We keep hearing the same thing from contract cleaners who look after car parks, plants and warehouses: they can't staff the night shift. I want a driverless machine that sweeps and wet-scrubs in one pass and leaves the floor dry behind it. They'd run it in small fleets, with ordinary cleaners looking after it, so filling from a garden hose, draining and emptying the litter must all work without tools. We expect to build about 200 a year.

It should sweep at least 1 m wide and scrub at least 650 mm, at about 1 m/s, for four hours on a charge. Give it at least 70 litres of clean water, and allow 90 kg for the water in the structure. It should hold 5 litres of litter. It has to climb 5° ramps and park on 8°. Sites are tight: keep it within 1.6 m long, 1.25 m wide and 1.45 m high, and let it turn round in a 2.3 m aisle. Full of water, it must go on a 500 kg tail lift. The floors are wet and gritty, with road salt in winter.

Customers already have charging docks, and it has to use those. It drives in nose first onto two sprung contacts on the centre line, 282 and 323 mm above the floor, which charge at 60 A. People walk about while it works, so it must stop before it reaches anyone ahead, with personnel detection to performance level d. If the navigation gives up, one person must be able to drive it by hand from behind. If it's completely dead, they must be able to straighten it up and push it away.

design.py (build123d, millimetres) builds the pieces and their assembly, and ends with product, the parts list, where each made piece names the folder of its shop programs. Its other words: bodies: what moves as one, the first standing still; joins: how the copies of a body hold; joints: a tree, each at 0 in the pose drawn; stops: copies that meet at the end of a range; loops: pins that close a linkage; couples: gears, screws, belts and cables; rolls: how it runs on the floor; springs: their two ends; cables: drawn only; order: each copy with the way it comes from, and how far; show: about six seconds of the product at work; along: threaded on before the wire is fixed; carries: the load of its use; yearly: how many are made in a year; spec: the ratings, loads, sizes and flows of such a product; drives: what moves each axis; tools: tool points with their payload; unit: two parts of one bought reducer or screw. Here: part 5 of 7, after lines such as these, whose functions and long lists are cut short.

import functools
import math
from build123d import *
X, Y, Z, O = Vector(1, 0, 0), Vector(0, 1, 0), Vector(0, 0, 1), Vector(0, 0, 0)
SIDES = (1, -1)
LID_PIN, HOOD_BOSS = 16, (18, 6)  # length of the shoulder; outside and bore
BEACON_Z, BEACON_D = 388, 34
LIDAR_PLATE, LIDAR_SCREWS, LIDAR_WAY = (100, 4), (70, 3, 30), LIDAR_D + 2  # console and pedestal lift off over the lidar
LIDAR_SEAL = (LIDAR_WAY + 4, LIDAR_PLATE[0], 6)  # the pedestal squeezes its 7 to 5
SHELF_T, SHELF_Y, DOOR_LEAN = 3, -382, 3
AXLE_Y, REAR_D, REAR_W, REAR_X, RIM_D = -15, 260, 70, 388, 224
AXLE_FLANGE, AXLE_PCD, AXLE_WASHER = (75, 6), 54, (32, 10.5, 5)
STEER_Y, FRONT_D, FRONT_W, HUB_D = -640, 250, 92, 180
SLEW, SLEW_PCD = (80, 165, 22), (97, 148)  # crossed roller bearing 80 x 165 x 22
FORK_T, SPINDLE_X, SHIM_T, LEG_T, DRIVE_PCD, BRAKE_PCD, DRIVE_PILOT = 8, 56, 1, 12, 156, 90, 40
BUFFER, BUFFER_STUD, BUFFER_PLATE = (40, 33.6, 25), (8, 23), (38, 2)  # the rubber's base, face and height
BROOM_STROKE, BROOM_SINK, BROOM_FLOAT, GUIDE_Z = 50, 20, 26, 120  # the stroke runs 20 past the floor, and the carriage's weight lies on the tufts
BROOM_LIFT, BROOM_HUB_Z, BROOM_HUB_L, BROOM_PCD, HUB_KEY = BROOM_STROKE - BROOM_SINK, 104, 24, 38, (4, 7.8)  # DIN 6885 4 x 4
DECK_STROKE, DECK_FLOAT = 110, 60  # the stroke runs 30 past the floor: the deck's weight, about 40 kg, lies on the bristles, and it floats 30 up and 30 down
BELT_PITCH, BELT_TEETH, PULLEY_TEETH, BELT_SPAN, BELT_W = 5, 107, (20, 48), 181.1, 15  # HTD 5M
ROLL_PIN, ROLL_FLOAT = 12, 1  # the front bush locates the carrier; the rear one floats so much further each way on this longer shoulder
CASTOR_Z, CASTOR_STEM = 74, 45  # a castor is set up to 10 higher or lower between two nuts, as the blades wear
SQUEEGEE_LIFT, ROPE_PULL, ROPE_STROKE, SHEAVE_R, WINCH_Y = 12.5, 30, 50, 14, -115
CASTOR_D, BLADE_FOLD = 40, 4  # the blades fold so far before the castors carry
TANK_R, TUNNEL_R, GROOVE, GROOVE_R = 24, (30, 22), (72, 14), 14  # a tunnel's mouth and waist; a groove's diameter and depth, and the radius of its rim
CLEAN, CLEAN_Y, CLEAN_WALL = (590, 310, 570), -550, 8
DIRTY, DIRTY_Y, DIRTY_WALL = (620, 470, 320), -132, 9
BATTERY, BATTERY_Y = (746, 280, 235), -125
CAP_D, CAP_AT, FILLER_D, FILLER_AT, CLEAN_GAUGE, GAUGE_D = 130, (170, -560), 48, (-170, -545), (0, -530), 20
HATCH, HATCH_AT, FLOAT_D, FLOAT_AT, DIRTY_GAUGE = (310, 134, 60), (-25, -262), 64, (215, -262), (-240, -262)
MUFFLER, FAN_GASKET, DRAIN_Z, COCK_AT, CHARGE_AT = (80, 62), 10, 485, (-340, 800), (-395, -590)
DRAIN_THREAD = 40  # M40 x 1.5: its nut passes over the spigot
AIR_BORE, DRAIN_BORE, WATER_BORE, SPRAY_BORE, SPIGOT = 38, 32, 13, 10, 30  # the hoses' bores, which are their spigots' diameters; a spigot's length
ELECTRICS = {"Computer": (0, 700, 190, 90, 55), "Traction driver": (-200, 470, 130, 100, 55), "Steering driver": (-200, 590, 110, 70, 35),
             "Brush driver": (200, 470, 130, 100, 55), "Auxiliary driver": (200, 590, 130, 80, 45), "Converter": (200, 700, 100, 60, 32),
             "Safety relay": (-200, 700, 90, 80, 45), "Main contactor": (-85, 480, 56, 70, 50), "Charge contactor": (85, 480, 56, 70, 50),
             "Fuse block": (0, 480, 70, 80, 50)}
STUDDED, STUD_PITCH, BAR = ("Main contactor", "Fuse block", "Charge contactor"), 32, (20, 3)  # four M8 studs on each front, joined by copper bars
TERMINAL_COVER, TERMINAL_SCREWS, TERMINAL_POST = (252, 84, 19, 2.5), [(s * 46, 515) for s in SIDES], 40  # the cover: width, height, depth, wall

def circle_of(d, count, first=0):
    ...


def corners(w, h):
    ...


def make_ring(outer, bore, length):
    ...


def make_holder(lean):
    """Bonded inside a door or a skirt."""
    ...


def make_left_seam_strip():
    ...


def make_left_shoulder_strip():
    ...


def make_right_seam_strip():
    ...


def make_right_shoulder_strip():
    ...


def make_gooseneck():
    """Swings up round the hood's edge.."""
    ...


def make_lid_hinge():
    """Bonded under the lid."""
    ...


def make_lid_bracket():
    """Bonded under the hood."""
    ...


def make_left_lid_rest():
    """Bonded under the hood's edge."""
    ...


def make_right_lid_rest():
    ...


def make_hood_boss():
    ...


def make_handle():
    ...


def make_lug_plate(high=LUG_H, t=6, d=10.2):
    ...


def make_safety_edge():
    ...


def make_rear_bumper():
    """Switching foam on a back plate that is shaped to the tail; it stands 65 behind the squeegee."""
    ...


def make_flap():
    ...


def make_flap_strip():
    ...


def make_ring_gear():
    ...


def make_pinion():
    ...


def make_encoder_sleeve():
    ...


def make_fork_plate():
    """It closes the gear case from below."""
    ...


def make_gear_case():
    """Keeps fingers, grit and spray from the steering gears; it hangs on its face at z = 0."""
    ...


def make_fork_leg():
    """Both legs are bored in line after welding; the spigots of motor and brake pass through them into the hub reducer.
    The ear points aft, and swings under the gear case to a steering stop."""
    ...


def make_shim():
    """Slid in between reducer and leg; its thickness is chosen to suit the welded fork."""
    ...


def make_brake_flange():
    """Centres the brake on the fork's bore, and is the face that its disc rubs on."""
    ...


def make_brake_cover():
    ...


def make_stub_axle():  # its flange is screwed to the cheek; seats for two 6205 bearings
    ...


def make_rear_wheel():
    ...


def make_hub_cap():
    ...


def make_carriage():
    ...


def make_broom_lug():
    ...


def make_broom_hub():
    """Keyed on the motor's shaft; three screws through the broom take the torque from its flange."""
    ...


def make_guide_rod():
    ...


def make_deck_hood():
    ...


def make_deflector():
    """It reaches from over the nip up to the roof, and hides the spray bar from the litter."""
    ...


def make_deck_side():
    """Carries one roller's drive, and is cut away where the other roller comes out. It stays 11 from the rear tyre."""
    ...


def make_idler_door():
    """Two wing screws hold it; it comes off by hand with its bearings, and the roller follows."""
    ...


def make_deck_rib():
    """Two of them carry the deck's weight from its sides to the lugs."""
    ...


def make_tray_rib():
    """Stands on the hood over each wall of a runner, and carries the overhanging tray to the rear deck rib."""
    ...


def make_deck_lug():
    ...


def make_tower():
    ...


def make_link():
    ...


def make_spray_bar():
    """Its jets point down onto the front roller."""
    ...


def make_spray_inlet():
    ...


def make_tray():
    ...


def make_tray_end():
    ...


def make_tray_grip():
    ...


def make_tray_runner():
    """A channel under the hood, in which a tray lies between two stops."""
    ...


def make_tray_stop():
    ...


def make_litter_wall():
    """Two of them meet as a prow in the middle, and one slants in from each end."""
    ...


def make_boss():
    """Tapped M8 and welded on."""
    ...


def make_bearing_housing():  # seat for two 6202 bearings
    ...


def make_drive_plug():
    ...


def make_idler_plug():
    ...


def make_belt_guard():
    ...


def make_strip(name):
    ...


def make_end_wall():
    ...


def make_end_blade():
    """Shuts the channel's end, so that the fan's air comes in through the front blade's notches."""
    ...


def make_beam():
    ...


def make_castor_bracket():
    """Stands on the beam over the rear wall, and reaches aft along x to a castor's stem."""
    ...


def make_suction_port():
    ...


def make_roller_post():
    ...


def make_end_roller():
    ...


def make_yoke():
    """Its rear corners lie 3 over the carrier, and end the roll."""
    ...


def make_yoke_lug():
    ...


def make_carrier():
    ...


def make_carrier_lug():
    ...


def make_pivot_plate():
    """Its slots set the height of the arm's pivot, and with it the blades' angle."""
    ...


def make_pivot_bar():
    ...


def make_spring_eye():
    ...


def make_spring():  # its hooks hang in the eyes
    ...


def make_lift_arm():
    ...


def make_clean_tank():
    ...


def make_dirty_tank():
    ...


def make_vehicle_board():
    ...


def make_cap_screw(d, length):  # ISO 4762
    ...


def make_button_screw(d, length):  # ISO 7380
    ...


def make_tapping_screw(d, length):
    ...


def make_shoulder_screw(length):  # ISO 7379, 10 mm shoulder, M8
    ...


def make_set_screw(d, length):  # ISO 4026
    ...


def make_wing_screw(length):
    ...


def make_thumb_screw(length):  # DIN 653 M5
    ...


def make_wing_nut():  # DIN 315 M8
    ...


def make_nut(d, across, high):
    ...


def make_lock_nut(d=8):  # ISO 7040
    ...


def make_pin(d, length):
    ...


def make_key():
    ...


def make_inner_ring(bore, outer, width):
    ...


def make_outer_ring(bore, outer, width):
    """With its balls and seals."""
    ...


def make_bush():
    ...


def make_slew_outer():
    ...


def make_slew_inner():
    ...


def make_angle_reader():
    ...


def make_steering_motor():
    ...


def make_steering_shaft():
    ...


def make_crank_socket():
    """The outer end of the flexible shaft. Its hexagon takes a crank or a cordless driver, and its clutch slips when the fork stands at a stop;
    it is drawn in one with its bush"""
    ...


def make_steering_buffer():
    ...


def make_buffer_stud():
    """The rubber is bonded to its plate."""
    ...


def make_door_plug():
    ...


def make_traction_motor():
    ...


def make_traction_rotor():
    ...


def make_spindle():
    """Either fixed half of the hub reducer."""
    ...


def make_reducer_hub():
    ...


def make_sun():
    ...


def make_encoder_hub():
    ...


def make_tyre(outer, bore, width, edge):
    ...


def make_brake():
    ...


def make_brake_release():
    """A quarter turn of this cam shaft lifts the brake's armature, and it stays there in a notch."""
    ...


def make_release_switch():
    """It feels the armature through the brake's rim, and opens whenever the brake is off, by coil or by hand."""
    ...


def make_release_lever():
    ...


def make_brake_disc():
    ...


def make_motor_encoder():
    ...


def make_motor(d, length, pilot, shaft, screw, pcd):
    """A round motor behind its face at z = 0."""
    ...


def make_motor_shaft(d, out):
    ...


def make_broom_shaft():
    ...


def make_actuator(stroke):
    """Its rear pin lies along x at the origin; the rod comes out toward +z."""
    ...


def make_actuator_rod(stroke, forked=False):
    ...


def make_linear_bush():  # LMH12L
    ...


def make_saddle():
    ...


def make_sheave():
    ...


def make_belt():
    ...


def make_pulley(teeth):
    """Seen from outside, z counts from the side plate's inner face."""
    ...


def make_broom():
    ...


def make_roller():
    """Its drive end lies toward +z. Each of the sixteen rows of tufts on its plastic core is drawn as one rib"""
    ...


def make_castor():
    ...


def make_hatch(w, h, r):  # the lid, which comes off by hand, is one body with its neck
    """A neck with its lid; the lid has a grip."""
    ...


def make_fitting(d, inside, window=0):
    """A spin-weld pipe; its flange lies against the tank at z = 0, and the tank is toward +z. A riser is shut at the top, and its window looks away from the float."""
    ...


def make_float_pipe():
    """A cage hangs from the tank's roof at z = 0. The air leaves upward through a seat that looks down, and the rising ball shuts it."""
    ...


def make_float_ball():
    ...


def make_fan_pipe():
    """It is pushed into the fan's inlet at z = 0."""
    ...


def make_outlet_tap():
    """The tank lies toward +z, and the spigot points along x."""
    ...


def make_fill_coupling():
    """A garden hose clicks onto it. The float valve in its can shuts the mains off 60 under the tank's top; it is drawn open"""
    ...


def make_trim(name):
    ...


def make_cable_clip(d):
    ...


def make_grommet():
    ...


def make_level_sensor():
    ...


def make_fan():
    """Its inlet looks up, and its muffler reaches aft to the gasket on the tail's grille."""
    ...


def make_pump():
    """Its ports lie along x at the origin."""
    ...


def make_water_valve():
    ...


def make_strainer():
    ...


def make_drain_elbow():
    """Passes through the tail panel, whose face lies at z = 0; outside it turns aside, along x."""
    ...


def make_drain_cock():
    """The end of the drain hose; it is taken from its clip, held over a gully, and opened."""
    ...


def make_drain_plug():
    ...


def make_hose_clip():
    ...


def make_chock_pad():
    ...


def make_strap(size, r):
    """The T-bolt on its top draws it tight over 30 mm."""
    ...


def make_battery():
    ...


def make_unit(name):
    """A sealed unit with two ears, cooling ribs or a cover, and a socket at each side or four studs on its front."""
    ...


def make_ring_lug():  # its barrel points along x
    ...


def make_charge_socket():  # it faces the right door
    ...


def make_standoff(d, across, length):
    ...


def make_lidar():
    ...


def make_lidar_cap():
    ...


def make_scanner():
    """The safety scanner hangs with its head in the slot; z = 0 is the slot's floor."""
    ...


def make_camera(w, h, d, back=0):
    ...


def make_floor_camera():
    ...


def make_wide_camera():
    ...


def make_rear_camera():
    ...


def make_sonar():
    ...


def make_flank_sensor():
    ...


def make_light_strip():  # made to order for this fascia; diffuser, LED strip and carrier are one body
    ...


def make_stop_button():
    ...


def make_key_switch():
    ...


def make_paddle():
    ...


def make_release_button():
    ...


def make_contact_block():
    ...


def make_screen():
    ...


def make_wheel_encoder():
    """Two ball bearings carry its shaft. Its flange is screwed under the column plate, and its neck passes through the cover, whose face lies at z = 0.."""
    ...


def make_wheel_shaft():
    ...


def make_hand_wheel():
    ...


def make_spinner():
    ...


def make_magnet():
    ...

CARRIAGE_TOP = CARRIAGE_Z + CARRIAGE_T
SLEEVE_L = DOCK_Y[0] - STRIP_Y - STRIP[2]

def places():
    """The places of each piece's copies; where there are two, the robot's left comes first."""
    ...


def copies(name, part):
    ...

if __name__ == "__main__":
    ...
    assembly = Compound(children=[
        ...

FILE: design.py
        *copies("Left seam strip", make_left_seam_strip()),  # Left seam strip
        *copies("Right seam strip", make_right_seam_strip()),  # Right seam strip
        *copies("Left shoulder strip", make_left_shoulder_strip()),  # Left shoulder strip
        *copies("Right shoulder strip", make_right_shoulder_strip()),  # Right shoulder strip
        *copies("Lid hinge", make_lid_hinge()),  # Lid hinge
        *copies("Gooseneck", make_gooseneck()),  # Gooseneck
        *copies("Lid bracket", make_lid_bracket()),  # Lid bracket
        *copies("Left lid rest", make_left_lid_rest()),  # Left lid rest
        *copies("Right lid rest", make_right_lid_rest()),  # Right lid rest
        *copies("Magnet holder", make_holder(DOOR_LEAN)),  # Magnet holder
        *copies("Skirt holder", make_holder(0)),  # Skirt holder
        *copies("Hood boss", make_hood_boss()),  # Hood boss
        *copies("Grab handle", make_handle()),  # Grab handle
        *copies("Flap", make_flap()),  # Flap
        *copies("Flap strip", make_flap_strip()),  # Flap strip
        *copies("Ring gear", make_ring_gear()),  # Ring gear
        *copies("Pinion", make_pinion()),  # Pinion
        *copies("Gear case", make_gear_case()),  # Gear case
        *copies("Encoder sleeve", make_encoder_sleeve()),  # Encoder sleeve
        *copies("Fork plate", make_fork_plate()),  # Fork plate
        *copies("Fork leg", make_fork_leg()),  # Fork leg
        *copies("Shim", make_shim()),  # Shim
        *copies("Brake flange", make_brake_flange()),  # Brake flange
        *copies("Brake cover", make_brake_cover()),  # Brake cover
        *copies("Stub axle", make_stub_axle()),  # Stub axle
        *copies("Rear wheel", make_rear_wheel()),  # Rear wheel
        *copies("Hub cap", make_hub_cap()),  # Hub cap
        *copies("Carriage", make_carriage()),  # Carriage
        *copies("Broom lug", make_broom_lug()),  # Broom lug
        *copies("Broom hub", make_broom_hub()),  # Broom hub
        *copies("Guide rod", make_guide_rod()),  # Guide rod
        *copies("Deck hood", make_deck_hood()),  # Deck hood
        *copies("Deflector", make_deflector()),  # Deflector
        *copies("Deck rib", make_deck_rib()),  # Deck rib
        *copies("Tray rib", make_tray_rib()),  # Tray rib
        *copies("Deck lug", make_deck_lug()),  # Deck lug
        *copies("Deck side", make_deck_side()),  # Deck side
        *copies("Idler door", make_idler_door()),  # Idler door
        *copies("Tower", make_tower()),  # Tower
        *copies("Lug", make_lug_plate()),  # Lug
        *copies("Link", make_link()),  # Link
        *copies("Spray bar", make_spray_bar()),  # Spray bar
        *copies("Spray inlet", make_spray_inlet()),  # Spray inlet
        *copies("Tray", make_tray()),  # Tray
        *copies("Tray end", make_tray_end()),  # Tray end
        *copies("Tray grip", make_tray_grip()),  # Tray grip
        *copies("Tray runner", make_tray_runner()),  # Tray runner
        *copies("Tray stop", make_tray_stop()),  # Tray stop
        *copies("Litter wall", make_litter_wall()),  # Litter wall
        *copies("Boss", make_boss()),  # Boss
        *copies("Bearing housing", make_bearing_housing()),  # Bearing housing
        *copies("Drive plug", make_drive_plug()),  # Drive plug
        *copies("Idler plug", make_idler_plug()),  # Idler plug
        *copies("Belt guard", make_belt_guard()),  # Belt guard
        *copies("Pivot plate", make_pivot_plate()),  # Pivot plate
        *copies("Pivot bar", make_pivot_bar()),  # Pivot bar
        *copies("Lift arm", make_lift_arm()),  # Lift arm
        *copies("Yoke", make_yoke()),  # Yoke
        *copies("Yoke lug", make_yoke_lug()),  # Yoke lug
        *copies("Carrier", make_carrier()),  # Carrier
        *copies("Carrier lug", make_carrier_lug()),  # Carrier lug
        *copies("Spring eye", make_spring_eye()),  # Spring eye
        *copies("Spring", make_spring()),  # Spring
        *copies("Squeegee beam", make_beam()),  # Squeegee beam
        *copies("Castor bracket", make_castor_bracket()),  # Castor bracket
        *copies("Front wall", make_strip("Front wall")),  # Front wall
        *copies("Rear wall", make_strip("Rear wall")),  # Rear wall
        *copies("End wall", make_end_wall()),  # End wall
        *copies("Front blade", make_strip("Front blade")),  # Front blade
        *copies("Rear blade", make_strip("Rear blade")),  # Rear blade
        *copies("End blade", make_end_blade()),  # End blade
        *copies("Front band", make_strip("Front band")),  # Front band
        *copies("Rear band", make_strip("Rear band")),  # Rear band
        *copies("Suction port", make_suction_port()),  # Suction port
        *copies("Roller post", make_roller_post()),  # Roller post
        *copies("End roller", make_end_roller()),  # End roller
        *copies("Clean tank", make_clean_tank()),  # Clean tank
        *copies("Recovery tank", make_dirty_tank()),  # Recovery tank
        *copies("Vehicle board", make_vehicle_board()),  # Vehicle board
        *copies("Slew outer ring", make_slew_outer()),  # Slew outer ring
        *copies("Slew inner ring", make_slew_inner()),  # Slew inner ring
        *copies("Angle ring", make_ring(120, 50, 10)),  # Angle ring
        *copies("Angle reader", make_angle_reader()),  # Angle reader
        *copies("Steering motor", make_steering_motor()),  # Steering motor
        *copies("Steering shaft", make_steering_shaft()),  # Steering shaft
        *copies("Steering buffer", make_steering_buffer()),  # Steering buffer
        *copies("Buffer stud", make_buffer_stud()),  # Buffer stud
        *copies("Crank socket", make_crank_socket()),  # Crank socket
        *copies("Door plug", make_door_plug()),  # Door plug
        *copies("Traction motor", make_traction_motor()),  # Traction motor
        *copies("Traction rotor", make_traction_rotor()),  # Traction rotor
        *copies("Reducer spindle", make_spindle()),  # Reducer spindle
        *copies("Reducer hub", make_reducer_hub()),  # Reducer hub
        *copies("Reducer sun", make_sun()),  # Reducer sun
        *copies("Front tyre", make_tyre(FRONT_D, HUB_D, FRONT_W, 10)),  # Front tyre
        *copies("Brake", make_brake()),  # Brake
        *copies("Brake disc", make_brake_disc()),  # Brake disc
        *copies("Brake release", make_brake_release()),  # Brake release
        *copies("Release switch", make_release_switch()),  # Release switch
        *copies("Release lever", make_release_lever()),  # Release lever
        *copies("Motor encoder", make_motor_encoder()),  # Motor encoder

        *copies("Motor encoder hub", make_encoder_hub()),  # Motor encoder hub
        *copies("Rear tyre", make_tyre(REAR_D, RIM_D, REAR_W, 7)),  # Rear tyre
        *copies("Wheel bearing inner", make_inner_ring(25, 52, 15)),  # Wheel bearing inner
        *copies("Wheel bearing outer", make_outer_ring(25, 52, 15)),  # Wheel bearing outer
        *copies("Broom motor", make_motor(62, 165, 25.8, 12, 5, 48)),  # Broom motor
        *copies("Broom shaft", make_broom_shaft()),  # Broom shaft
        *copies("Broom", make_broom()),  # Broom
        *copies("Linear bush", make_linear_bush()),  # Linear bush
        *copies("Broom actuator", make_actuator(BROOM_STROKE)),  # Broom actuator
        *copies("Broom actuator rod", make_actuator_rod(BROOM_STROKE)),  # Broom actuator rod
        *copies("Deck actuator", make_actuator(DECK_STROKE)),  # Deck actuator
        *copies("Deck actuator rod", make_actuator_rod(DECK_STROKE)),  # Deck actuator rod
        *copies("Squeegee actuator", make_actuator(ROPE_STROKE)),  # Squeegee actuator
        *copies("Squeegee actuator rod", make_actuator_rod(ROPE_STROKE, True)),  # Squeegee actuator rod
        *copies("Saddle", make_saddle()),  # Saddle
        *copies("Sheave", make_sheave()),  # Sheave
        *copies("Roller motor", make_motor(100, 190, 29.8, 14, 6, 75)),  # Roller motor
        *copies("Roller motor shaft", make_motor_shaft(14, 38)),  # Roller motor shaft
        *copies("Motor pulley", make_pulley(PULLEY_TEETH[0])),  # Motor pulley
        *copies("Roller pulley", make_pulley(PULLEY_TEETH[1])),  # Roller pulley
        *copies("Belt", make_belt()),  # Belt
        *copies("Roller brush", make_roller()),  # Roller brush
        *copies("Roller bearing inner", make_inner_ring(15, 35, 11)),  # Roller bearing inner
        *copies("Roller bearing outer", make_outer_ring(15, 35, 11)),  # Roller bearing outer
        *copies("Cross pin", make_pin(8, 80)),  # Cross pin
        *copies("Key", make_key()),  # Key
        *copies("Thrust ring", make_ring(20, 12.1, 4.9)),  # Thrust ring
        *copies("Pivot bush", make_bush()),  # Pivot bush
        *copies("Castor", make_castor()),  # Castor
        *copies("Castor wheel", make_tyre(CASTOR_D, 6.1, 18, 3)),  # Castor wheel
        *copies("Safety edge", make_safety_edge()),  # Safety edge
        *copies("Rear bumper", make_rear_bumper()),  # Rear bumper
        *copies("Filler cap", make_hatch(CAP_D, CAP_D, CAP_D / 2)),  # Filler cap
        *copies("Hatch", make_hatch(*HATCH)),  # Hatch
        *copies("Tank outlet", make_outlet_tap()),  # Tank outlet
        *copies("Fill coupling", make_fill_coupling()),  # Fill coupling
        *copies("Overflow", make_fitting(DRAIN_BORE, CLEAN[2] - 40)),  # Overflow
        *copies("Riser", make_fitting(AIR_BORE, DIRTY[2] - DIRTY_WALL - 4, 22)),  # Riser
        *copies("Drain outlet", make_fitting(DRAIN_BORE, DIRTY_WALL)),  # Drain outlet
        *copies("Float pipe", make_float_pipe()),  # Float pipe
        *copies("Float ball", make_float_ball()),  # Float ball
        *copies("Fan pipe", make_fan_pipe()),  # Fan pipe
        *copies("Level sensor", make_level_sensor()),  # Level sensor
        *copies("Grommet", make_grommet()),  # Grommet
        *copies("Nose trim", make_trim("Nose trim")),  # Nose trim
        *copies("Side trim", make_trim("Side trim")),  # Side trim
        *copies("Hose trim", make_trim("Hose trim")),  # Hose trim
        *copies("Wall trim", make_trim("Wall trim")),  # Wall trim
        *copies("Panel trim", make_trim("Panel trim")),  # Panel trim
        *copies("Lead trim", make_trim("Lead trim")),  # Lead trim
        *copies("Mast trim", make_trim("Mast trim")),  # Mast trim
        *copies("Battery lead clip", make_cable_clip(10)),  # Battery lead clip
        *copies("Fan lead clip", make_cable_clip(7)),  # Fan lead clip
        *copies("Suction fan", make_fan()),  # Suction fan
        *copies("Fan gasket", make_ring(*MUFFLER, FAN_GASKET)),  # Fan gasket
        *copies("Pump", make_pump()),  # Pump
        *copies("Water valve", make_water_valve()),  # Water valve
        *copies("Strainer", make_strainer()),  # Strainer
        *copies("Drain cock", make_drain_cock()),  # Drain cock
        *copies("Drain plug", make_drain_plug()),  # Drain plug
        *copies("Drain elbow", make_drain_elbow()),  # Drain elbow
        *copies("Drain nut", make_nut(DRAIN_THREAD, 50, 7)),  # Drain nut
        *copies("Hose clip", make_hose_clip()),  # Hose clip
        *copies("Clip nut", make_lock_nut(5)),  # Clip nut
        *copies("Chock pad", make_chock_pad()),  # Chock pad
        *copies("Clean tank strap", make_strap(CLEAN, TANK_R)),  # Clean tank strap
        *copies("Recovery tank strap", make_strap(DIRTY, TANK_R)),  # Recovery tank strap
        *copies("Battery strap", make_strap(BATTERY, 8)),  # Battery strap
        *copies("Battery", make_battery()),  # Battery
        *copies("Computer", make_unit("Computer")),  # Computer
        *copies("Traction driver", make_unit("Traction driver")),  # Traction driver
        *copies("Steering driver", make_unit("Steering driver")),  # Steering driver
        *copies("Brush driver", make_unit("Brush driver")),  # Brush driver
        *copies("Auxiliary driver", make_unit("Auxiliary driver")),  # Auxiliary driver
        *copies("Converter", make_unit("Converter")),  # Converter
        *copies("Safety relay", make_unit("Safety relay")),  # Safety relay
        *copies("Main contactor", make_unit("Main contactor")),  # Main contactor
        *copies("Charge contactor", make_unit("Charge contactor")),  # Charge contactor
        *copies("Fuse block", make_unit("Fuse block")),  # Fuse block
        *copies("Ring lug", make_ring_lug()),  # Ring lug
        *copies("Stud nut", make_nut(8, 13, 6.8)),  # Stud nut
        *copies("Charge socket", make_charge_socket()),  # Charge socket
        *copies("Lidar", make_lidar()),  # Lidar
        *copies("Lidar cap", make_lidar_cap()),  # Lidar cap
        *copies("Lidar seal", make_ring(*LIDAR_SEAL)),  # Lidar seal
        *copies("Scanner", make_scanner()),  # Scanner
        *copies("Wide camera", make_wide_camera()),  # Wide camera
        *copies("Upper camera", make_camera(75.7, 27.7, 26, 2)),  # Upper camera
        *copies("Floor camera", make_floor_camera()),  # Floor camera
        *copies("Flank camera", make_camera(22.7, 59.7, 20, 2)),  # Flank camera
        *copies("Rear camera", make_rear_camera()),  # Rear camera
        *copies("Nose sonar", make_sonar()),  # Nose sonar
        *copies("Side sonar", make_sonar()),  # Side sonar
        *copies("Rear sonar", make_sonar()),  # Rear sonar
        *copies("Flank sensor", make_flank_sensor()),  # Flank sensor
        *copies("Dock receiver", make_pin(BEACON_D - 0.2, 22)),  # Dock receiver
        *copies("Light strip", make_light_strip()),  # Light strip
        *copies("Stop button", make_stop_button()),  # Stop button
        *copies("Stop contacts", make_contact_block()),  # Stop contacts
        *copies("Key switch", make_key_switch()),  # Key switch
        *copies("Key contacts", make_contact_block()),  # Key contacts
        *copies("Drive paddle", make_paddle()),  # Drive paddle
        *copies("Paddle contacts", make_contact_block()),  # Paddle contacts
        *copies("Release button", make_release_button()),  # Release button
        *copies("Release contacts", make_contact_block()),  # Release contacts
        *copies("Touch screen", make_screen()),  # Touch screen
        *copies("Wheel encoder", make_wheel_encoder()),  # Wheel encoder
        *copies("Wheel shaft", make_wheel_shaft()),  # Wheel shaft
        *copies("Hand wheel", make_hand_wheel()),  # Hand wheel
        *copies("Spinner", make_spinner()),  # Spinner
        *copies("Wheel screw", make_set_screw(5, 12)),  # Wheel screw
        *copies("Panel nut", make_nut(22, 27, 5)),  # Panel nut
        *copies("Magnet", make_magnet()),  # Magnet
        *copies("Standoff", make_standoff(3, 5.5, 10)),  # Standoff
        *copies("Terminal standoff", make_standoff(4, 8, TERMINAL_POST)),  # Terminal standoff
        *copies("Board screw", make_cap_screw(3, 6)),  # Board screw
        *copies("Unit screw", make_cap_screw(4, 6)),  # Unit screw
        *copies("Terminal screw", make_cap_screw(4, 6)),  # Terminal screw
        *copies("Scanner screw", make_cap_screw(5, 8)),  # Scanner screw
        *copies("Lidar screw", make_cap_screw(4, 10)),  # Lidar screw
        *copies("Pedestal screw", make_tapping_screw(4.2, 13)),  # Pedestal screw
        *copies("Foot screw", make_tapping_screw(4.8, 16)),  # Foot screw
        *copies("Console screw", make_tapping_screw(4.8, 16)),  # Console screw
        *copies("Flank screw", make_tapping_screw(4.2, 13)),  # Flank screw
        *copies("Fascia screw", make_tapping_screw(4.2, 13)),  # Fascia screw
        *copies("Hood screw", make_button_screw(5, 20)),  # Hood screw
        *copies("Handle screw", make_button_screw(6, 20)),  # Handle screw
        *copies("Column screw", make_cap_screw(6, 12)),  # Column screw
        *copies("Tail screw", make_button_screw(5, 10)),  # Tail screw
        *copies("Bumper screw", make_button_screw(5, 16)),  # Bumper screw
        *copies("Slot screw", make_button_screw(4, 6)),  # Slot screw
        *copies("Bracket screw", make_cap_screw(4, 6)),  # Bracket screw
        *copies("Neck screw", make_tapping_screw(4.2, 19)),  # Neck screw
        *copies("Lid pin", make_shoulder_screw(LID_PIN)),  # Lid pin
        *copies("Lid nut", make_lock_nut()),  # Lid nut
        *copies("Strip sleeve", make_ring(10, 5.3, SLEEVE_L)),  # Strip sleeve
        *copies("Strip washer", make_ring(15, 5.3, 1.2)),  # Strip washer
        *copies("Strip screw", make_cap_screw(5, 16)),  # Strip screw
        *copies("Edge screw", make_button_screw(4, 6)),  # Edge screw
        *copies("Flap screw", make_thumb_screw(10)),  # Flap screw
        *copies("Outer ring screw", make_cap_screw(5, 25)),  # Outer ring screw
        *copies("Case screw", make_button_screw(4, 10)),  # Case screw
        *copies("Buffer nut", make_lock_nut()),  # Buffer nut
        *copies("Fork screw", make_cap_screw(5, 40)),  # Fork screw
        *copies("Reader screw", make_cap_screw(3, 20)),  # Reader screw
        *copies("Steering motor screw", make_cap_screw(6, 16)),  # Steering motor screw
        *copies("Pinion screw", make_set_screw(5, 8)),  # Pinion screw
        *copies("Drive screw", make_cap_screw(8, 30)),  # Drive screw
        *copies("Cover screw", make_cap_screw(8, 25)),  # Cover screw
        *copies("Brake screw", make_cap_screw(5, 55)),  # Brake screw
        *copies("Encoder screw", make_cap_screw(3, 8)),  # Encoder screw
        *copies("Lever screw", make_set_screw(4, 6)),  # Lever screw
        *copies("Axle washer", make_ring(*AXLE_WASHER)),  # Axle washer
        *copies("Axle screw", make_cap_screw(10, 20)),  # Axle screw
        *copies("Flange screw", make_button_screw(8, 16)),  # Flange screw
        *copies("Rod screw", make_cap_screw(6, 16)),  # Rod screw
        *copies("Bush screw", make_cap_screw(4, 12)),  # Bush screw
        *copies("Broom motor screw", make_cap_screw(5, 16)),  # Broom motor screw
        *copies("Broom screw", make_cap_screw(6, 12)),  # Broom screw
        *copies("Broom washer", make_ring(18, 6.4, 1.6)),  # Broom washer
        *copies("Hub screw", make_cap_screw(5, 40)),  # Hub screw
        *copies("Actuator pin", make_shoulder_screw(20)),  # Actuator pin
        *copies("Float pin", make_shoulder_screw(30)),  # Float pin
        *copies("Pin nut", make_lock_nut()),  # Pin nut
        *copies("Pivot screw", make_shoulder_screw(10)),  # Pivot screw
        *copies("Roll screw", make_shoulder_screw(ROLL_PIN)),  # Roll screw
        *copies("Angle washer", make_ring(24, 8.4, 2)),  # Angle washer
        *copies("Angle screw", make_cap_screw(8, 20)),  # Angle screw
        *copies("Saddle screw", make_cap_screw(4, 6)),  # Saddle screw
        *copies("Housing screw", make_button_screw(5, 12)),  # Housing screw
        *copies("Roller motor screw", make_button_screw(6, 16)),  # Roller motor screw
        *copies("Door screw", make_wing_screw(20)),  # Door screw
        *copies("Guard screw", make_cap_screw(4, 8)),  # Guard screw
        *copies("Pulley screw", make_set_screw(4, 6)),  # Pulley screw
        *copies("Plug washer", make_ring(18, 6.4, 1.6)),  # Plug washer
        *copies("Plug screw", make_cap_screw(6, 12)),  # Plug screw
        *copies("Wing screw", make_wing_screw(16)),  # Wing screw
        *copies("Swing nut", make_lock_nut()),  # Swing nut
        *copies("Band screw", make_button_screw(4, 10)),  # Band screw
        *copies("End washer", make_ring(12, 4.3, 1)),  # End washer
        *copies("Castor nut", make_lock_nut()),  # Castor nut
        *copies("Castor wing nut", make_wing_nut()),  # Castor wing nut
        *copies("Strap screw", make_cap_screw(5, 8)),  # Strap screw
        *copies("Shelf screw", make_cap_screw(5, 12)),  # Shelf screw
        *copies("Fan screw", make_cap_screw(5, 12)),  # Fan screw
        *copies("Clip screw", make_cap_screw(5, 8)),  # Clip screw
        *copies("Pump screw", make_cap_screw(5, 8)),  # Pump screw
        *copies("Socket screw", make_cap_screw(5, 8)),  # Socket screw
    ])


# ---------------------------------------------------------------- the product

WHITE, DARK, BLACK = "#f0f1f2 plastic", "#343638 plastic", "#18191a plastic"
INOX, ALU = "stainless steel 304", "aluminium 6061-T6"
SLEW_UNIT = "bolted crossed roller bearing 80 x 165 x 22, sealed"
STEER_UNIT = "planetary gear motor 24 V 150 W, 40:1, 50 rpm, 14 N m, with rear shaft end"
BUFFER_UNIT = "rubber foot with stud 40 x 25, M8 x 23, 72 kg"
READER_UNIT = "magnetic encoder ring and reader 120, absolute, with two independent channels"
DRIVE_UNIT = "brushless traction motor 24 V 800 W, 2520 rpm, 3.2 N m"
REDUCER = "planetary hub reducer 30:1 with its bearings and lip seals"
BRAKE_UNIT = "spring-applied brake 5 N m, 24 V, with latching hand release and two-channel release switch"
BROOM_UNIT = "sealed planetary gear motor 24 V 80 W, 25:1, 100 rpm, 6 N m"
ROLLER_UNIT = "sealed DC motor 24 V 470 W, 1800 rpm, 2.5 N m"
STOP_UNIT = "low-profile mushroom stop switch M22, twist release, two NC contacts"
KEY_UNIT = "sealed on-off key switch M22 with screw-on contact block"
PADDLE_UNIT = "sealed paddle switch M22, forward and reverse, spring return, two channels"
RELEASE_UNIT = "sealed push button M22, two channels"
COLUMN_UNIT = "steering encoder with friction drag, flange mount, shaft 17 in two ball bearings"
FLOAT_UNIT = "spin-weld ball float shut-off with cage and hose elbow 38"
COCK_UNIT = "plug valve 32 with hose tail"
PITCHES = {3: 0.5, 4: 0.7, 5: 0.8, 6: 1, 8: 1.25, 10: 1.5}


def actuator(newtons, speed, stroke):
    return f"electric linear actuator 24 V, {newtons} N, {speed} mm/s, stroke {stroke}, self-locking, with end switches and bushed eyes"


def made(material, finish):
    return {"material": material, "finish": finish}


def stock(name):
    return {"bought": name}


def unit(name, finish, grams, threads=(), **more):
    return {"bought": name, "finish": finish, "grams": grams, **({"threads": list(threads)} if threads else {}), **more}


def thread(d, start, end, male=False, pitch=None):
    return {"male": male, "d": d, "pitch": pitch or PITCHES[d], "from": start, "to": end}


def tapped(d, points, start, end):
    return [thread(d, (*p, start), (*p, end)) for p in points]


def wing_screw(length, grams):
    return unit(f"wing screw M8 x {length}", BLACK, grams, [thread(8, (0, 0, -length), (0, 0, 0), True)])


def locking(d, length, grams, head="socket cap"):
    return unit(f"{head} screw M{d} x {length} with locking patch", "stainless steel", grams, [thread(d, (0, 0, -length), (0, 0, 0), True)])


def trim(grams):
    return unit("edge trim, EPDM, cut from the roll", "black rubber", grams, material="rubber EPDM")


def shoulder_screw(length, grams):
    return unit(f"shoulder screw 10 x {length}, M8, ISO 7379", "stainless steel", grams, [thread(8, (0, 0, -length - 13), (0, 0, -length), True)])


FRAME, STAINLESS = made("mild steel S235", "black paint"), made(INOX, "stainless steel")
HEAD_THREAD, BLOCK_THREAD = [thread(22, (0, 0, -15), (0, 0, -0.5), True, 1.5)], [thread(22, (0, 0, -11.5), (0, 0, 0), False, 1.5)]
STUD_THREADS = [thread(8, (*p, ELECTRICS["Fuse block"][4]), (*p, ELECTRICS["Fuse block"][4] + 15), True) for p in corners(STUD_PITCH, STUD_PITCH)]
SONAR = unit("ultrasonic sensor pair 12 V, CAN, with face plate", "#26282a plastic", 25)
PIECES = {
    "Platform": FRAME, "Rail": FRAME, "Steering plate": FRAME, "Link hanger": FRAME, "Cheek": FRAME, "Cross tube": FRAME, "Arm hanger": FRAME, "Frame lug": FRAME,
    "Pulley lug": FRAME, "Actuator bridge": FRAME, "Slot wall": FRAME, "Bumper plate": FRAME, "Bumper hoop": FRAME, "Skirt hanger": FRAME, "Flap hanger": FRAME,
    "Rod socket": FRAME, "Post": FRAME, "Post cap": FRAME, "Handle post": FRAME, "Column post": FRAME, "Handle plate": FRAME, "Column plate": FRAME,
    "Tail bracket": FRAME, "Front beam": FRAME, "Rear beam": FRAME, "Shelf": FRAME, "Shelf boss": FRAME, "Mast": FRAME, "Gusset": FRAME, "Bridge plate": FRAME,
    "Rope keeper": FRAME, "Skirt post": FRAME, "Skirt ledge": FRAME, "Crank bracket": FRAME, "Steering stop": FRAME, "Lidar post": FRAME, "Lidar plate": FRAME,
    "Hood bracket": FRAME, "Chock": FRAME, "Electrics panel": FRAME, "Lead bracket": FRAME, "Slot plate": FRAME, "Link bar": made("copper", "tin"),
    "Hood": made("ABS", WHITE), "Lid": made("ABS", WHITE), "Rear cover": made("ABS", WHITE), "Left flank": made("ABS", WHITE), "Right flank": made("ABS", WHITE),
    "Console": made("ABS", WHITE), "Fascia": made("ABS", DARK), "Left side": made("ABS", DARK), "Right side": made("ABS", DARK), "Left door": made("ABS", DARK),
    "Right door": made("ABS", DARK), "Left skirt": made("ABS", DARK), "Right skirt": made("ABS", DARK), "Tail panel": made("ABS", DARK), "Teardrop": made("ABS", WHITE),
    "Left pod": made("ABS", WHITE), "Right pod": made("ABS", WHITE), "Pedestal": made("ABS", WHITE), "Bezel": made("ABS", BLACK), "Dock block": made("PA12", DARK),
    "Dock strip": made("copper", "copper"), "Foot": made("ABS", BLACK), "Hanging foot": made("ABS", BLACK), "Leaning foot": made("ABS", BLACK),
    "Console foot": made("PA12", BLACK), "Seam lug": made("ABS", BLACK), "Door lug": made("PA12", BLACK), "Left seam strip": made("PA12", BLACK),
    "Right seam strip": made("PA12", BLACK), "Left shoulder strip": made("PA12", BLACK), "Right shoulder strip": made("PA12", BLACK), "Lid hinge": made("PA12", BLACK),
    "Gooseneck": made("aluminium 5052-H32", "aluminium"), "Notch cup": made("PA12", BLACK),
    "Terminal cover": made("PA12", BLACK), "Skirt holder": made("ABS", BLACK),
    "Lid bracket": made("PA12", BLACK), "Left lid rest": made("PA12", BLACK), "Right lid rest": made("PA12", BLACK), "Magnet holder": made("ABS", BLACK),
    "Hood boss": made("ABS", BLACK), "Grab handle": made(INOX, "polished stainless steel"), "Flap": made("rubber EPDM", "#303234 rubber"),
    "Flap strip": made(INOX, "black paint"), "Ring gear": made("steel C45", "blackened steel"), "Pinion": made("steel C45", "blackened steel"),
    "Gear case": made("ABS", BLACK), "Encoder sleeve": made(ALU, "aluminium"), "Fork plate": FRAME, "Fork leg": FRAME, "Shim": STAINLESS,
    "Brake flange": made("steel C45", "blackened steel"), "Brake cover": made("aluminium 5052-H32", "black paint"), "Stub axle": made(INOX, "stainless steel"),
    "Rear wheel": made(ALU, "aluminium"), "Hub cap": made(ALU, "aluminium"), "Carriage": STAINLESS, "Broom lug": STAINLESS, "Broom hub": STAINLESS,
    "Guide rod": made("hardened shaft steel", "chrome"), "Deck hood": STAINLESS, "Deck rib": STAINLESS, "Tray rib": STAINLESS, "Deck lug": STAINLESS, "Deck side": STAINLESS,
    "Idler door": STAINLESS, "Tower": STAINLESS, "Lug": STAINLESS, "Link": STAINLESS, "Spray bar": STAINLESS, "Spray inlet": STAINLESS, "Tray": STAINLESS,
    "Tray end": STAINLESS, "Tray grip": STAINLESS, "Tray runner": STAINLESS, "Tray stop": STAINLESS, "Litter wall": STAINLESS, "Boss": STAINLESS,
    "Bearing housing": made(ALU, "aluminium"), "Drive plug": STAINLESS, "Idler plug": STAINLESS, "Belt guard": made("ABS", BLACK), "Lift arm": STAINLESS,
    "Deflector": STAINLESS, "Pivot plate": STAINLESS, "Pivot bar": STAINLESS, "Yoke lug": STAINLESS, "Carrier": STAINLESS, "Carrier lug": STAINLESS, "Castor bracket": STAINLESS,
    "Yoke": STAINLESS, "Spring eye": STAINLESS, "Spring": STAINLESS, "Squeegee beam": STAINLESS, "Front wall": STAINLESS, "Rear wall": STAINLESS, "End wall": STAINLESS,
    "Front blade": made("rubber NR", "#a3141e rubber"), "Rear blade": made("rubber NR", "#a3141e rubber"), "End blade": made("rubber NR", "#a3141e rubber"),
    "Front band": STAINLESS, "Rear band": STAINLESS, "Suction port": STAINLESS, "Roller post": STAINLESS, "End roller": made("acetal (POM)", "#4a4c4e plastic"),
    "Clean tank": made("HDPE", "#d9dcd6 plastic"), "Recovery tank": made("HDPE", "#6b7075 plastic"), "Vehicle board": made("FR4", "green"),
    "Slew outer ring": unit(SLEW_UNIT, "steel", 1500), "Slew inner ring": unit(SLEW_UNIT, "steel", 1100, tapped(5, circle_of(SLEW_PCD[0], 10, 18), 0, SLEW[2])),
    "Angle ring": unit(READER_UNIT, "steel", 300),
    "Angle reader": unit(READER_UNIT, "zinc", 40), "Steering motor": unit(STEER_UNIT, "black paint", 3300),
    "Steering shaft": unit(STEER_UNIT, "steel", 100), "Traction motor": unit(DRIVE_UNIT, "#55585a paint", 5600), "Traction rotor": unit(DRIVE_UNIT, "steel", 1800),
    "Reducer spindle": unit(REDUCER, "black paint", 3300, tapped(8, circle_of(DRIVE_PCD, 4, 45), 47, SPINDLE_X)), "Reducer hub": unit(REDUCER, "black paint", 7000),
    "Reducer sun": unit(REDUCER, "steel", 190), "Front tyre": unit("press-on polyurethane tyre 250 x 92 on a steel band", "#202122 plastic", 4000),
    "Brake": unit(BRAKE_UNIT, "zinc steel", 1700, tapped(3, [(27, 0), (-27, 0)], 35, 43)), "Brake disc": unit(BRAKE_UNIT, "steel", 200),
    "Brake release": unit(BRAKE_UNIT, "steel", 30), "Release lever": unit("hand lever 60, D bore 8", "#c4161c paint", 45, [thread(4, (0, -3.1, 4.5), (0, -10.8, 4.5))]),
    "Release switch": unit(BRAKE_UNIT, BLACK, 10), "Crank socket": unit("flexible shaft end with hexagon 8 and slip clutch 0.7 N m, panel mount M22", "zinc steel", 140, HEAD_THREAD),
    "Steering buffer": unit(BUFFER_UNIT, "black rubber", 29, material="rubber"),
    "Buffer stud": unit(BUFFER_UNIT, "zinc steel", 25, [thread(BUFFER_STUD[0], (0, 0, 0), (0, 0, BUFFER_STUD[1]), True)]), "Buffer nut": stock("ISO7040 M8"),
    "Door plug": unit("blanking plug 22, EPDM", "black rubber", 2, material="rubber EPDM"),
    "Motor encoder": unit("hollow shaft encoder 1024 lines, 5 V", BLACK, 50), "Motor encoder hub": unit("hollow shaft encoder 1024 lines, 5 V", "aluminium", 12),
    "Rear tyre": unit("solid polyurethane tyre 260 x 70, bore 224", "#b4b6b8 plastic", 1150),
    "Wheel bearing inner": unit("ball bearing 6205-2RS, 25 x 52 x 15", "steel", 38), "Wheel bearing outer": unit("ball bearing 6205-2RS, 25 x 52 x 15", "steel", 90),
    "Broom motor": unit(BROOM_UNIT, "black paint", 1900, tapped(5, circle_of(48, 4, 45), 0, 12)),
    "Broom shaft": unit(BROOM_UNIT, "steel", 60, tapped(6, [(0, 0)], BROOM_HUB_Z - CARRIAGE_TOP, BROOM_HUB_Z - CARRIAGE_TOP + 16)),
    "Broom": unit("side broom 340, nylon tufts in a polypropylene hub", BLACK, 480), "Linear bush": unit("flanged linear ball bush LMH12L, sealed", "steel", 100),
    "Broom actuator": unit(actuator(500, 10, BROOM_STROKE), "aluminium", 700), "Broom actuator rod": unit(actuator(500, 10, BROOM_STROKE), "stainless steel", 120),
    "Deck actuator": unit(actuator(1500, 10, DECK_STROKE), "aluminium", 900), "Deck actuator rod": unit(actuator(1500, 10, DECK_STROKE), "stainless steel", 170),
    "Squeegee actuator": unit(actuator(500, 10, ROPE_STROKE), "aluminium", 700), "Squeegee actuator rod": unit(actuator(500, 10, ROPE_STROKE), "stainless steel", 120),
    "Saddle": unit("saddle clamp 33", "zinc steel", 25), "Sheave": unit("wire rope sheave 36, bore 10, acetal", BLACK, 10),
    "Roller motor": unit(ROLLER_UNIT, "black paint", 5600, tapped(6, circle_of(75, 4, 45), 0, 12)), "Roller motor shaft": unit(ROLLER_UNIT, "steel", 90),
    "Motor pulley": unit("timing pulley HTD 5M, 20 teeth, 15 mm belt, D bore 14", "aluminium", 40, [thread(4, (0, -6, 34), (0, -13, 34))]),
    "Roller pulley": unit("timing pulley HTD 5M, 48 teeth, 15 mm belt, no flanges, bore 15, keyway", "aluminium", 220),
    "Belt": unit(f"timing belt HTD 5M, 15 wide, endless, {BELT_PITCH * BELT_TEETH} long", "black rubber", 28, material="rubber", flexible=True),
    "Roller brush": unit("roller brush 140 x 756, nylon tufts on a plastic core", "#471216 plastic", 1900),
    "Roller bearing inner": unit("ball bearing 6202-2RS, 15 x 35 x 11", "steel", 12), "Roller bearing outer": unit("ball bearing 6202-2RS, 15 x 35 x 11", "steel", 33),
    "Cross pin": unit("grooved pin 8 x 80, stainless", "stainless steel", 30), "Key": unit("parallel key DIN 6885 A 5 x 5 x 16", "steel", 3),
    "Thrust ring": unit("acetal spacer ring 12 x 20 x 5", BLACK, 1.4, material="acetal (POM)"),
    "Pivot bush": unit("flanged polymer bush 10 x 12 x 10", "#c9b458 plastic", 1, material="acetal (POM)"),
    "Castor": unit("fixed stem castor 40, M8 x 45", "stainless steel", 70, [thread(8, (0, 0, 0), (0, 0, CASTOR_STEM), True)]),
    "Castor wheel": unit("fixed stem castor 40, M8 x 45", "#4a4c4e plastic", 25),
    "Safety edge": unit("safety edge 38 x 26, two channels, made to length", "black rubber", 900, material="rubber EPDM"),
    "Rear bumper": unit("foam safety bumper 740 x 50, two channels, made to shape on a back plate", "black rubber", 700, material="foam"),
    "Lidar seal": unit("self-adhesive closed-cell EPDM foam strip 6 x 7", "#1c1c1c rubber", 2, material="foam"),
    "Filler cap": unit("spin-weld tank hatch 130 with vented lid", BLACK, 180, material="HDPE"),
    "Hatch": unit("weld-in tank hatch 300 x 124 with sealed push-on lid", BLACK, 420, material="HDPE"),
    "Tank outlet": unit("spin-weld hose elbow 13 with shut-off tap", BLACK, 20, material="HDPE"),
    "Fill coupling": unit("spin-weld float valve with garden hose coupling", BLACK, 90, material="HDPE"),
    "Overflow": unit("spin-weld standpipe 32", BLACK, 140, material="HDPE"), "Riser": unit("spin-weld standpipe 38", BLACK, 100, material="HDPE"),
    "Drain outlet": unit("spin-weld hose outlet 32", BLACK, 15, material="HDPE"), "Float pipe": unit(FLOAT_UNIT, BLACK, 130, material="HDPE"),
    "Float ball": unit(FLOAT_UNIT, WHITE, 30, material="PP"), "Fan pipe": unit("PVC pipe 38 x 430 with a hose elbow", "grey plastic", 160, material="PVC"),
    "Level sensor": unit("ultrasonic level sensor 12 V in a spin-weld boss", BLACK, 30, material="HDPE"),
    "Grommet": unit("cable grommet 5 x 10, EPDM", "black rubber", 1, material="rubber EPDM"), "Nose trim": trim(11), "Side trim": trim(6), "Hose trim": trim(8),
    "Wall trim": trim(6), "Panel trim": trim(5), "Lead trim": trim(2), "Mast trim": trim(2), "Battery lead clip": unit("nylon P-clip 10", BLACK, 2, material="PA6"),
    "Fan lead clip": unit("nylon P-clip 7", BLACK, 2, material="PA6"), "Suction fan": unit("three-stage bypass vacuum fan 24 V 560 W with muffler", "zinc steel", 3200),
    "Fan gasket": unit("self-adhesive closed-cell EPDM foam ring 80 x 62 x 10", "#1c1c1c rubber", 3, material="foam"),
    "Pump": unit("diaphragm pump 24 V 30 W, 4 l/min, with pressure switch", BLACK, 650), "Water valve": unit("water solenoid valve 24 V 6 W, push-in stem", BLACK, 150),
    "Strainer": unit("in-line strainer 80 mesh, push-in stem and hose elbow 13", "clear", 60), "Drain cock": unit(COCK_UNIT, BLACK, 110, material="PP"),
    "Drain plug": unit(COCK_UNIT, "#c4161c plastic", 40, material="PP"),
    "Drain elbow": unit("bulkhead hose elbow 32, M40 x 1.5", BLACK, 52, [thread(DRAIN_THREAD, (0, 0, -14), (0, 0, -0.5), True, 1.5)], material="PP"),
    "Drain nut": unit("panel nut M40 x 1.5", BLACK, 10, [thread(DRAIN_THREAD, (0, 0, 0), (0, 0, 7), False, 1.5)]),
    "Hose clip": unit("spring clip 40 with M5 stud", "stainless steel", 25, [thread(5, (0, 0, -14), (0, 0, 0), True)]), "Clip nut": stock("ISO7040 M5"),
    "Chock pad": unit("self-adhesive closed-cell EPDM foam pad 56 x 20 x 8", "#1c1c1c rubber", 1, material="foam"),
    "Clean tank strap": unit("tank strap 30 x 1750 with T-bolt, stainless", "stainless steel", 690),
    "Recovery tank strap": unit("tank strap 30 x 1300 with T-bolt, stainless", "stainless steel", 530),
    "Battery strap": unit("hold-down strap 30 x 1280 with T-bolt, stainless", "stainless steel", 535),
    "Battery": unit("LiFePO4 battery 25.6 V 330 Ah with management board, thermistors, 200 A fuse and keyed enable input", "#24466e paint", 74600),
    "Computer": unit("sealed navigation computer 12 V 45 W with inertial sensor", "aluminium", 1200),
    "Traction driver": unit("traction servo driver 24 V, 45 A, 110 A peak, safe torque off, CAN", "aluminium", 900),
    "Steering driver": unit("steering servo driver 24 V, 10 A, 25 A peak, CAN", "aluminium", 350),
    "Brush driver": unit("three-channel motor driver 24 V, 3 x 30 A, 60 A peak, CAN", "aluminium", 900),
    "Auxiliary driver": unit("six-channel H-bridge driver 24 V, 6 x 10 A, CAN", "aluminium", 550), "Converter": unit("DC converter 24 V to 12 V 10 A", "aluminium", 300),
    "Safety relay": unit("configurable safety controller 24 V, with speed and angle monitor, ten two-channel inputs and four outputs", "#e2b813 plastic", 350),
    "Main contactor": unit("two-pole contactor 24 V 200 A with mirror contact and precharge resistor", BLACK, 480, STUD_THREADS),
    "Charge contactor": unit("two-pole contactor 24 V 100 A", BLACK, 400, STUD_THREADS),
    "Fuse block": unit("fuse block with 150 A main fuse, branch fuses and negative bar", "#b02018 plastic", 300, STUD_THREADS),
    "Ring lug": unit("tube cable lug 16 mm2, M8, with sleeved barrel", "tin", 9, material="copper"), "Stud nut": stock("ISO4032 M8"),
    "Charge socket": unit("two-pole keyed charging socket 80 A, finger-safe, on a foot", "#b02018 plastic", 130),
    "Lidar": unit("16-line 3D lidar 12 V 10 W", "#101112 plastic", 700, tapped(4, circle_of(*LIDAR_SCREWS), 0, 8)),
    "Lidar cap": unit("16-line 3D lidar 12 V 10 W", "aluminium", 170),
    "Scanner": unit("safety laser scanner 24 V 6 W, 270 degrees, PL d, switched fields, two safety outputs", "#101112 plastic", 800),
    "Wide camera": unit("wide stereo depth camera, USB", "#4a4d50 plastic", 300), "Upper camera": unit("depth camera 76 x 28, USB", "#26282a plastic", 60),
    "Floor camera": unit("depth camera 74 x 28, USB", "#101112 plastic", 40), "Flank camera": unit("depth camera 60 x 23, USB", "#101112 plastic", 35),
    "Rear camera": unit("depth camera 76 x 32, USB, stud mount M22", "#101112 plastic", 70, [thread(22, (0, 0, -14), (0, 0, -0.5), True, 1.5)]), "Nose sonar": SONAR,
    "Side sonar": SONAR, "Rear sonar": SONAR, "Flank sensor": unit("side ultrasonic sensor 12 V", WHITE, 20),
    "Dock receiver": unit("infrared dock receiver 34", "#55585a plastic", 20),
    "Light strip": unit("opal LED light bar 24 V 12 W, curved", "#ffffff plastic", 330, material="PC"),
    "Stop button": unit(STOP_UNIT, "#c4161c plastic", 28, HEAD_THREAD), "Stop contacts": unit(STOP_UNIT, "grey plastic", 32, BLOCK_THREAD),
    "Key switch": unit(KEY_UNIT, "chrome", 36, HEAD_THREAD), "Key contacts": unit(KEY_UNIT, "grey plastic", 23, BLOCK_THREAD),
    "Drive paddle": unit(PADDLE_UNIT, BLACK, 30, HEAD_THREAD), "Paddle contacts": unit(PADDLE_UNIT, "grey plastic", 32, BLOCK_THREAD),
    "Release button": unit(RELEASE_UNIT, "#1d4f9c plastic", 20, HEAD_THREAD), "Release contacts": unit(RELEASE_UNIT, "grey plastic", 32, BLOCK_THREAD),
    "Touch screen": unit("7 inch touch screen 12 V, stud mount M22", "#101112 plastic", 450, [thread(22, (0, 0, -14), (0, 0, -0.5), True, 1.5)]),
    "Wheel encoder": unit(COLUMN_UNIT, "aluminium", 320), "Wheel shaft": unit(COLUMN_UNIT, "stainless steel", 160),
    "Hand wheel": unit("three-spoke hand wheel 226, D bore 17", BLACK, 420, [*tapped(8, [(102, 0)], -4, 9), thread(5, (0, -7.6, -8), (0, -21.8, -8))]),
    "Spinner": unit("ball knob 34, M8 stud", "chrome", 60, [thread(8, (0, 0, -11), (0, 0, 0), True)]), "Wheel screw": stock("ISO4026 M5x12"),
    "Panel nut": unit("panel nut M22 x 1.5", BLACK, 4, [thread(22, (0, 0, 0), (0, 0, 5), False, 1.5)]), "Magnet": stock("MAGNET 20x5"),
    "Standoff": unit("hexagon standoff M3 x 10, male and female", "brass", 2, [thread(3, (0, 0, -6), (0, 0, 0), True), thread(3, (0, 0, 3), (0, 0, 10))]),
    "Terminal standoff": unit("nylon hexagon standoff M4 x 40, male and female", BLACK, 3,
                              [thread(4, (0, 0, -6), (0, 0, 0), True), thread(4, (0, 0, TERMINAL_POST - 7), (0, 0, TERMINAL_POST))], material="PA6"),
    "Board screw": stock("ISO4762 M3x6"), "Unit screw": stock("ISO4762 M4x6"), "Scanner screw": stock("ISO4762 M5x8"), "Lidar screw": stock("ISO4762 M4x10"),
    "Pedestal screw": stock("TAPPING 4.2x13"), "Foot screw": stock("TAPPING 4.8x16"), "Console screw": stock("TAPPING 4.8x16"),
    "Flank screw": stock("TAPPING 4.2x13"), "Fascia screw": stock("TAPPING 4.2x13"), "Hood screw": stock("ISO7380 M5x20"), "Handle screw": stock("ISO7380 M6x20"),
    "Column screw": stock("ISO4762 M6x12"), "Tail screw": stock("ISO7380 M5x10"), "Slot screw": stock("ISO7380 M4x6"), "Bracket screw": stock("ISO4762 M4x6"),
    "Neck screw": stock("TAPPING 4.2x19"), "Terminal screw": stock("ISO4762 M4x6"), "Bumper screw": stock("ISO7380 M5x16"), "Castor wing nut": stock("DIN315 M8"),
    "Flange screw": locking(8, 16, 9, "socket button"), "Angle washer": unit("large washer ISO 7093 M8", "stainless steel", 6), "Angle screw": stock("ISO4762 M8x20"),
    "Flap screw": unit("knurled thumb screw DIN 653 M5 x 10", "stainless steel", 11, [thread(5, (0, 0, -10), (0, 0, 0), True)]),
    "Lid pin": shoulder_screw(LID_PIN, 24), "Lid nut": stock("ISO7040 M8"), "Strip sleeve": unit("copper spacer 10 x 5.3 x 8", "copper", 4, material="copper"),
    "Strip washer": unit("large washer ISO 7093 M5, brass", "brass", 1.5), "Strip screw": stock("ISO4762 M5x16"), "Edge screw": stock("ISO7380 M4x6"),
    "Outer ring screw": stock("ISO4762 M5x25"), "Case screw": stock("ISO7380 M4x10"), "Fork screw": stock("ISO4762 M5x40"),
    "Reader screw": stock("ISO4762 M3x20"), "Steering motor screw": stock("ISO4762 M6x16"), "Pinion screw": stock("ISO4026 M5x8"), "Drive screw": stock("ISO4762 M8x30"),
    "Cover screw": stock("ISO4762 M8x25"), "Brake screw": stock("ISO4762 M5x55"), "Encoder screw": stock("ISO4762 M3x8"), "Lever screw": stock("ISO4026 M4x6"),
    "Axle washer": unit("thick washer 10.5 x 32 x 5, hardened", "blackened steel", 28), "Axle screw": locking(10, 20, 23), "Rod screw": stock("ISO4762 M6x16"),
    "Bush screw": stock("ISO4762 M4x12"), "Broom motor screw": stock("ISO4762 M5x16"), "Broom screw": locking(6, 12, 5),
    "Broom washer": unit("large washer ISO 7093 M6", "stainless steel", 3), "Hub screw": stock("ISO4762 M5x40"), "Actuator pin": shoulder_screw(20, 26),
    "Float pin": shoulder_screw(30, 32), "Pin nut": stock("ISO7040 M8"),
    "Pivot screw": unit("shoulder screw 10 x 10, M8, ISO 7379, with locking patch", "stainless steel", 20, [thread(8, (0, 0, -23), (0, 0, -10), True)]),
    "Roll screw": unit(f"shoulder screw 10 x {ROLL_PIN}, M8, ISO 7379, with locking patch", "stainless steel", 21, [thread(8, (0, 0, -ROLL_PIN - 13), (0, 0, -ROLL_PIN), True)]),
    "Saddle screw": stock("ISO4762 M4x6"), "Housing screw": stock("ISO7380 M5x12"), "Roller motor screw": stock("ISO7380 M6x16"), "Door screw": wing_screw(20, 21),
    "Guard screw": stock("ISO4762 M4x8"), "Pulley screw": stock("ISO4026 M4x6"), "Plug washer": unit("large washer ISO 7093 M6", "stainless steel", 3),

    "Plug screw": locking(6, 12, 5), "Wing screw": wing_screw(16, 20), "Swing nut": stock("ISO7040 M8"),
    "Band screw": stock("ISO7380 M4x10"), "End washer": unit("large washer ISO 7093 M4", "stainless steel", 1), "Castor nut": stock("ISO7040 M8"),
    "Strap screw": stock("ISO4762 M5x8"), "Shelf screw": stock("ISO4762 M5x12"), "Fan screw": stock("ISO4762 M5x12"), "Clip screw": stock("ISO4762 M5x8"),
    "Pump screw": stock("ISO4762 M5x8"), "Socket screw": stock("ISO4762 M5x8"),
}


def named(name, *numbers):
    """The names of a piece's copies: all of them, or those with these numbers."""
    return [f"{name}-{k}" for k in numbers or range(1, len(places()[name]) + 1)]


def joined(how, some, others):
    """Joins each of some to its share of others."""
    return [[a, others[k * len(others) // len(some)], how] for k, a in enumerate(some)]


def put(name, way, travel, *numbers):
    return [{"put": named(name, *numbers), "from": Vector(way), "travel": travel}]


def own(name, travel, *numbers, way=Z):
    """Steps that bring each copy in along a direction of its own."""
    steps = {}
    for copy in named(name, *numbers):
        out = Plane(places()[name][int(copy.rpartition("-")[2]) - 1]).from_local_coords(way) - places()[name][int(copy.rpartition("-")[2]) - 1].position
        steps.setdefault(tuple(round(v, 4) for v in out), []).append(copy)
    return [{"put": group, "from": out, "travel": travel} for out, group in steps.items()]


def along(name, path, *numbers):
    """Several straight moves, from its place outward."""
    return [{"put": named(name, *numbers), "path": path}]


def together(names, way, travel):
    """The parts of a bought unit go in as one."""
    return [{"put": names, "from": Vector(way), "travel": travel}]


def group(name, steps, way=None, travel=0, path=None):
    """Built aside, then brought in."""
    return [{"group": name, "steps": steps}, {"put": ["@" + name], **({"path": path} if path else {"from": Vector(way), "travel": travel})}]


def first(*names):
    return [{"put": list(names)}]


def hinge(name, on, moves, point, axis, **more):
    return {"name": name, "type": "hinge", "on": on, "moves": moves, "at": Vector(point), "axis": Vector(axis), **more}


def slide(name, on, moves, point, axis, span, **more):
    return {"name": name, "type": "slide", "on": on, "moves": moves, "at": Vector(point), "axis": Vector(axis), "range": span, **more}


HANDS = ("left", "right")
BACKINGS = {f"{hand} {seam} strip": s for hand, s in zip(("Left", "Right"), SIDES) for seam in ("seam", "shoulder")}
BODIES = {
    "frame": [],
    "fork": [*named("Ring gear"), *named("Encoder sleeve"), *named("Fork plate"), *named("Fork leg"), *named("Shim"), *named("Brake flange"), *named("Brake cover"), *named("Slew inner ring"),
             *named("Angle ring"), *named("Traction motor"), *named("Reducer spindle"), *named("Brake"), *named("Release switch"), *named("Motor encoder"), *named("Grommet", 1, 2, 3),
             *named("Fork screw"), *named("Drive screw"), *named("Cover screw"), *named("Brake screw"), *named("Encoder screw")],
    "pinion": [*named("Pinion"), *named("Steering shaft"), *named("Pinion screw")],
    "left wheel": ["Rear wheel-1", "Hub cap-1", "Rear tyre-1", *named("Wheel bearing outer", 1, 2)],
    "right wheel": ["Rear wheel-2", "Hub cap-2", "Rear tyre-2", *named("Wheel bearing outer", 3, 4)],
    "left carriage": ["Carriage-1", *named("Broom lug", 1, 2), "Broom motor-1", *named("Linear bush", 1, 2), "Broom actuator rod-1", *named("Bush screw", 1, 2, 3, 4),
                      *named("Broom motor screw", 1, 2, 3, 4), "Float pin-1", "Pin nut-5"],
    "right carriage": ["Carriage-2", *named("Broom lug", 3, 4), "Broom motor-2", *named("Linear bush", 3, 4), "Broom actuator rod-2", *named("Bush screw", 5, 6, 7, 8),
                       *named("Broom motor screw", 5, 6, 7, 8), "Float pin-2", "Pin nut-6"],
    "deck": [*named("Deck hood"), *named("Deck rib"), *named("Tray rib"), *named("Deck lug"), *named("Deck side"), *named("Idler door"), *named("Tower"), *named("Spray bar"),
             *named("Spray inlet"), *named("Tray"), *named("Tray end"), *named("Tray grip"), *named("Tray runner"), *named("Tray stop"), *named("Litter wall"),
             *named("Deflector"), *named("Boss", 1, 2, 3, 4), *named("Bearing housing"), *named("Belt guard"), *named("Roller motor"),
             *named("Belt"), *named("Roller bearing outer"), "Float pin-3", "Pin nut-7", *named("Pivot screw", 2, 4, 6, 8), *named("Housing screw"),
             *named("Roller motor screw"), *named("Door screw"), *named("Guard screw")],
    "lift arm": ["Lug-1", *named("Lift arm"), *named("Spring eye", 1, 2), *named("Spring"), "Thrust ring-1", *named("Pivot bush", 9, 10, 11)],
    "link 1": ["Link-1", *named("Pivot bush", 1, 2)],
    "link 2": ["Link-2", *named("Pivot bush", 3, 4)],
    "link 3": ["Link-3", *named("Pivot bush", 5, 6)],
    "link 4": ["Link-4", *named("Pivot bush", 7, 8)],
    "yoke": [*named("Yoke"), *named("Yoke lug"), *named("Spring eye", 3, 4), "Thrust ring-2", "Pivot bush-12", *named("Pivot screw", 12, 13, 14), *named("Roll screw"), *named("Swing nut")],
    "squeegee": [*named("Boss", 5, 6), *named("Carrier"), *named("Carrier lug"), *named("Squeegee beam"), *named("Front wall"), *named("Rear wall"), *named("End wall"),
                 *named("Front blade"), *named("Rear blade"), *named("End blade"), *named("Front band"), *named("Rear band"), *named("Suction port"),
                 *named("Roller post"), *named("Pivot bush", 13, 14), *named("Castor bracket"), *named("Castor"), *named("Wing screw"),
                 *named("Band screw"), *named("End washer"), *named("Castor nut"), *named("Castor wing nut")],
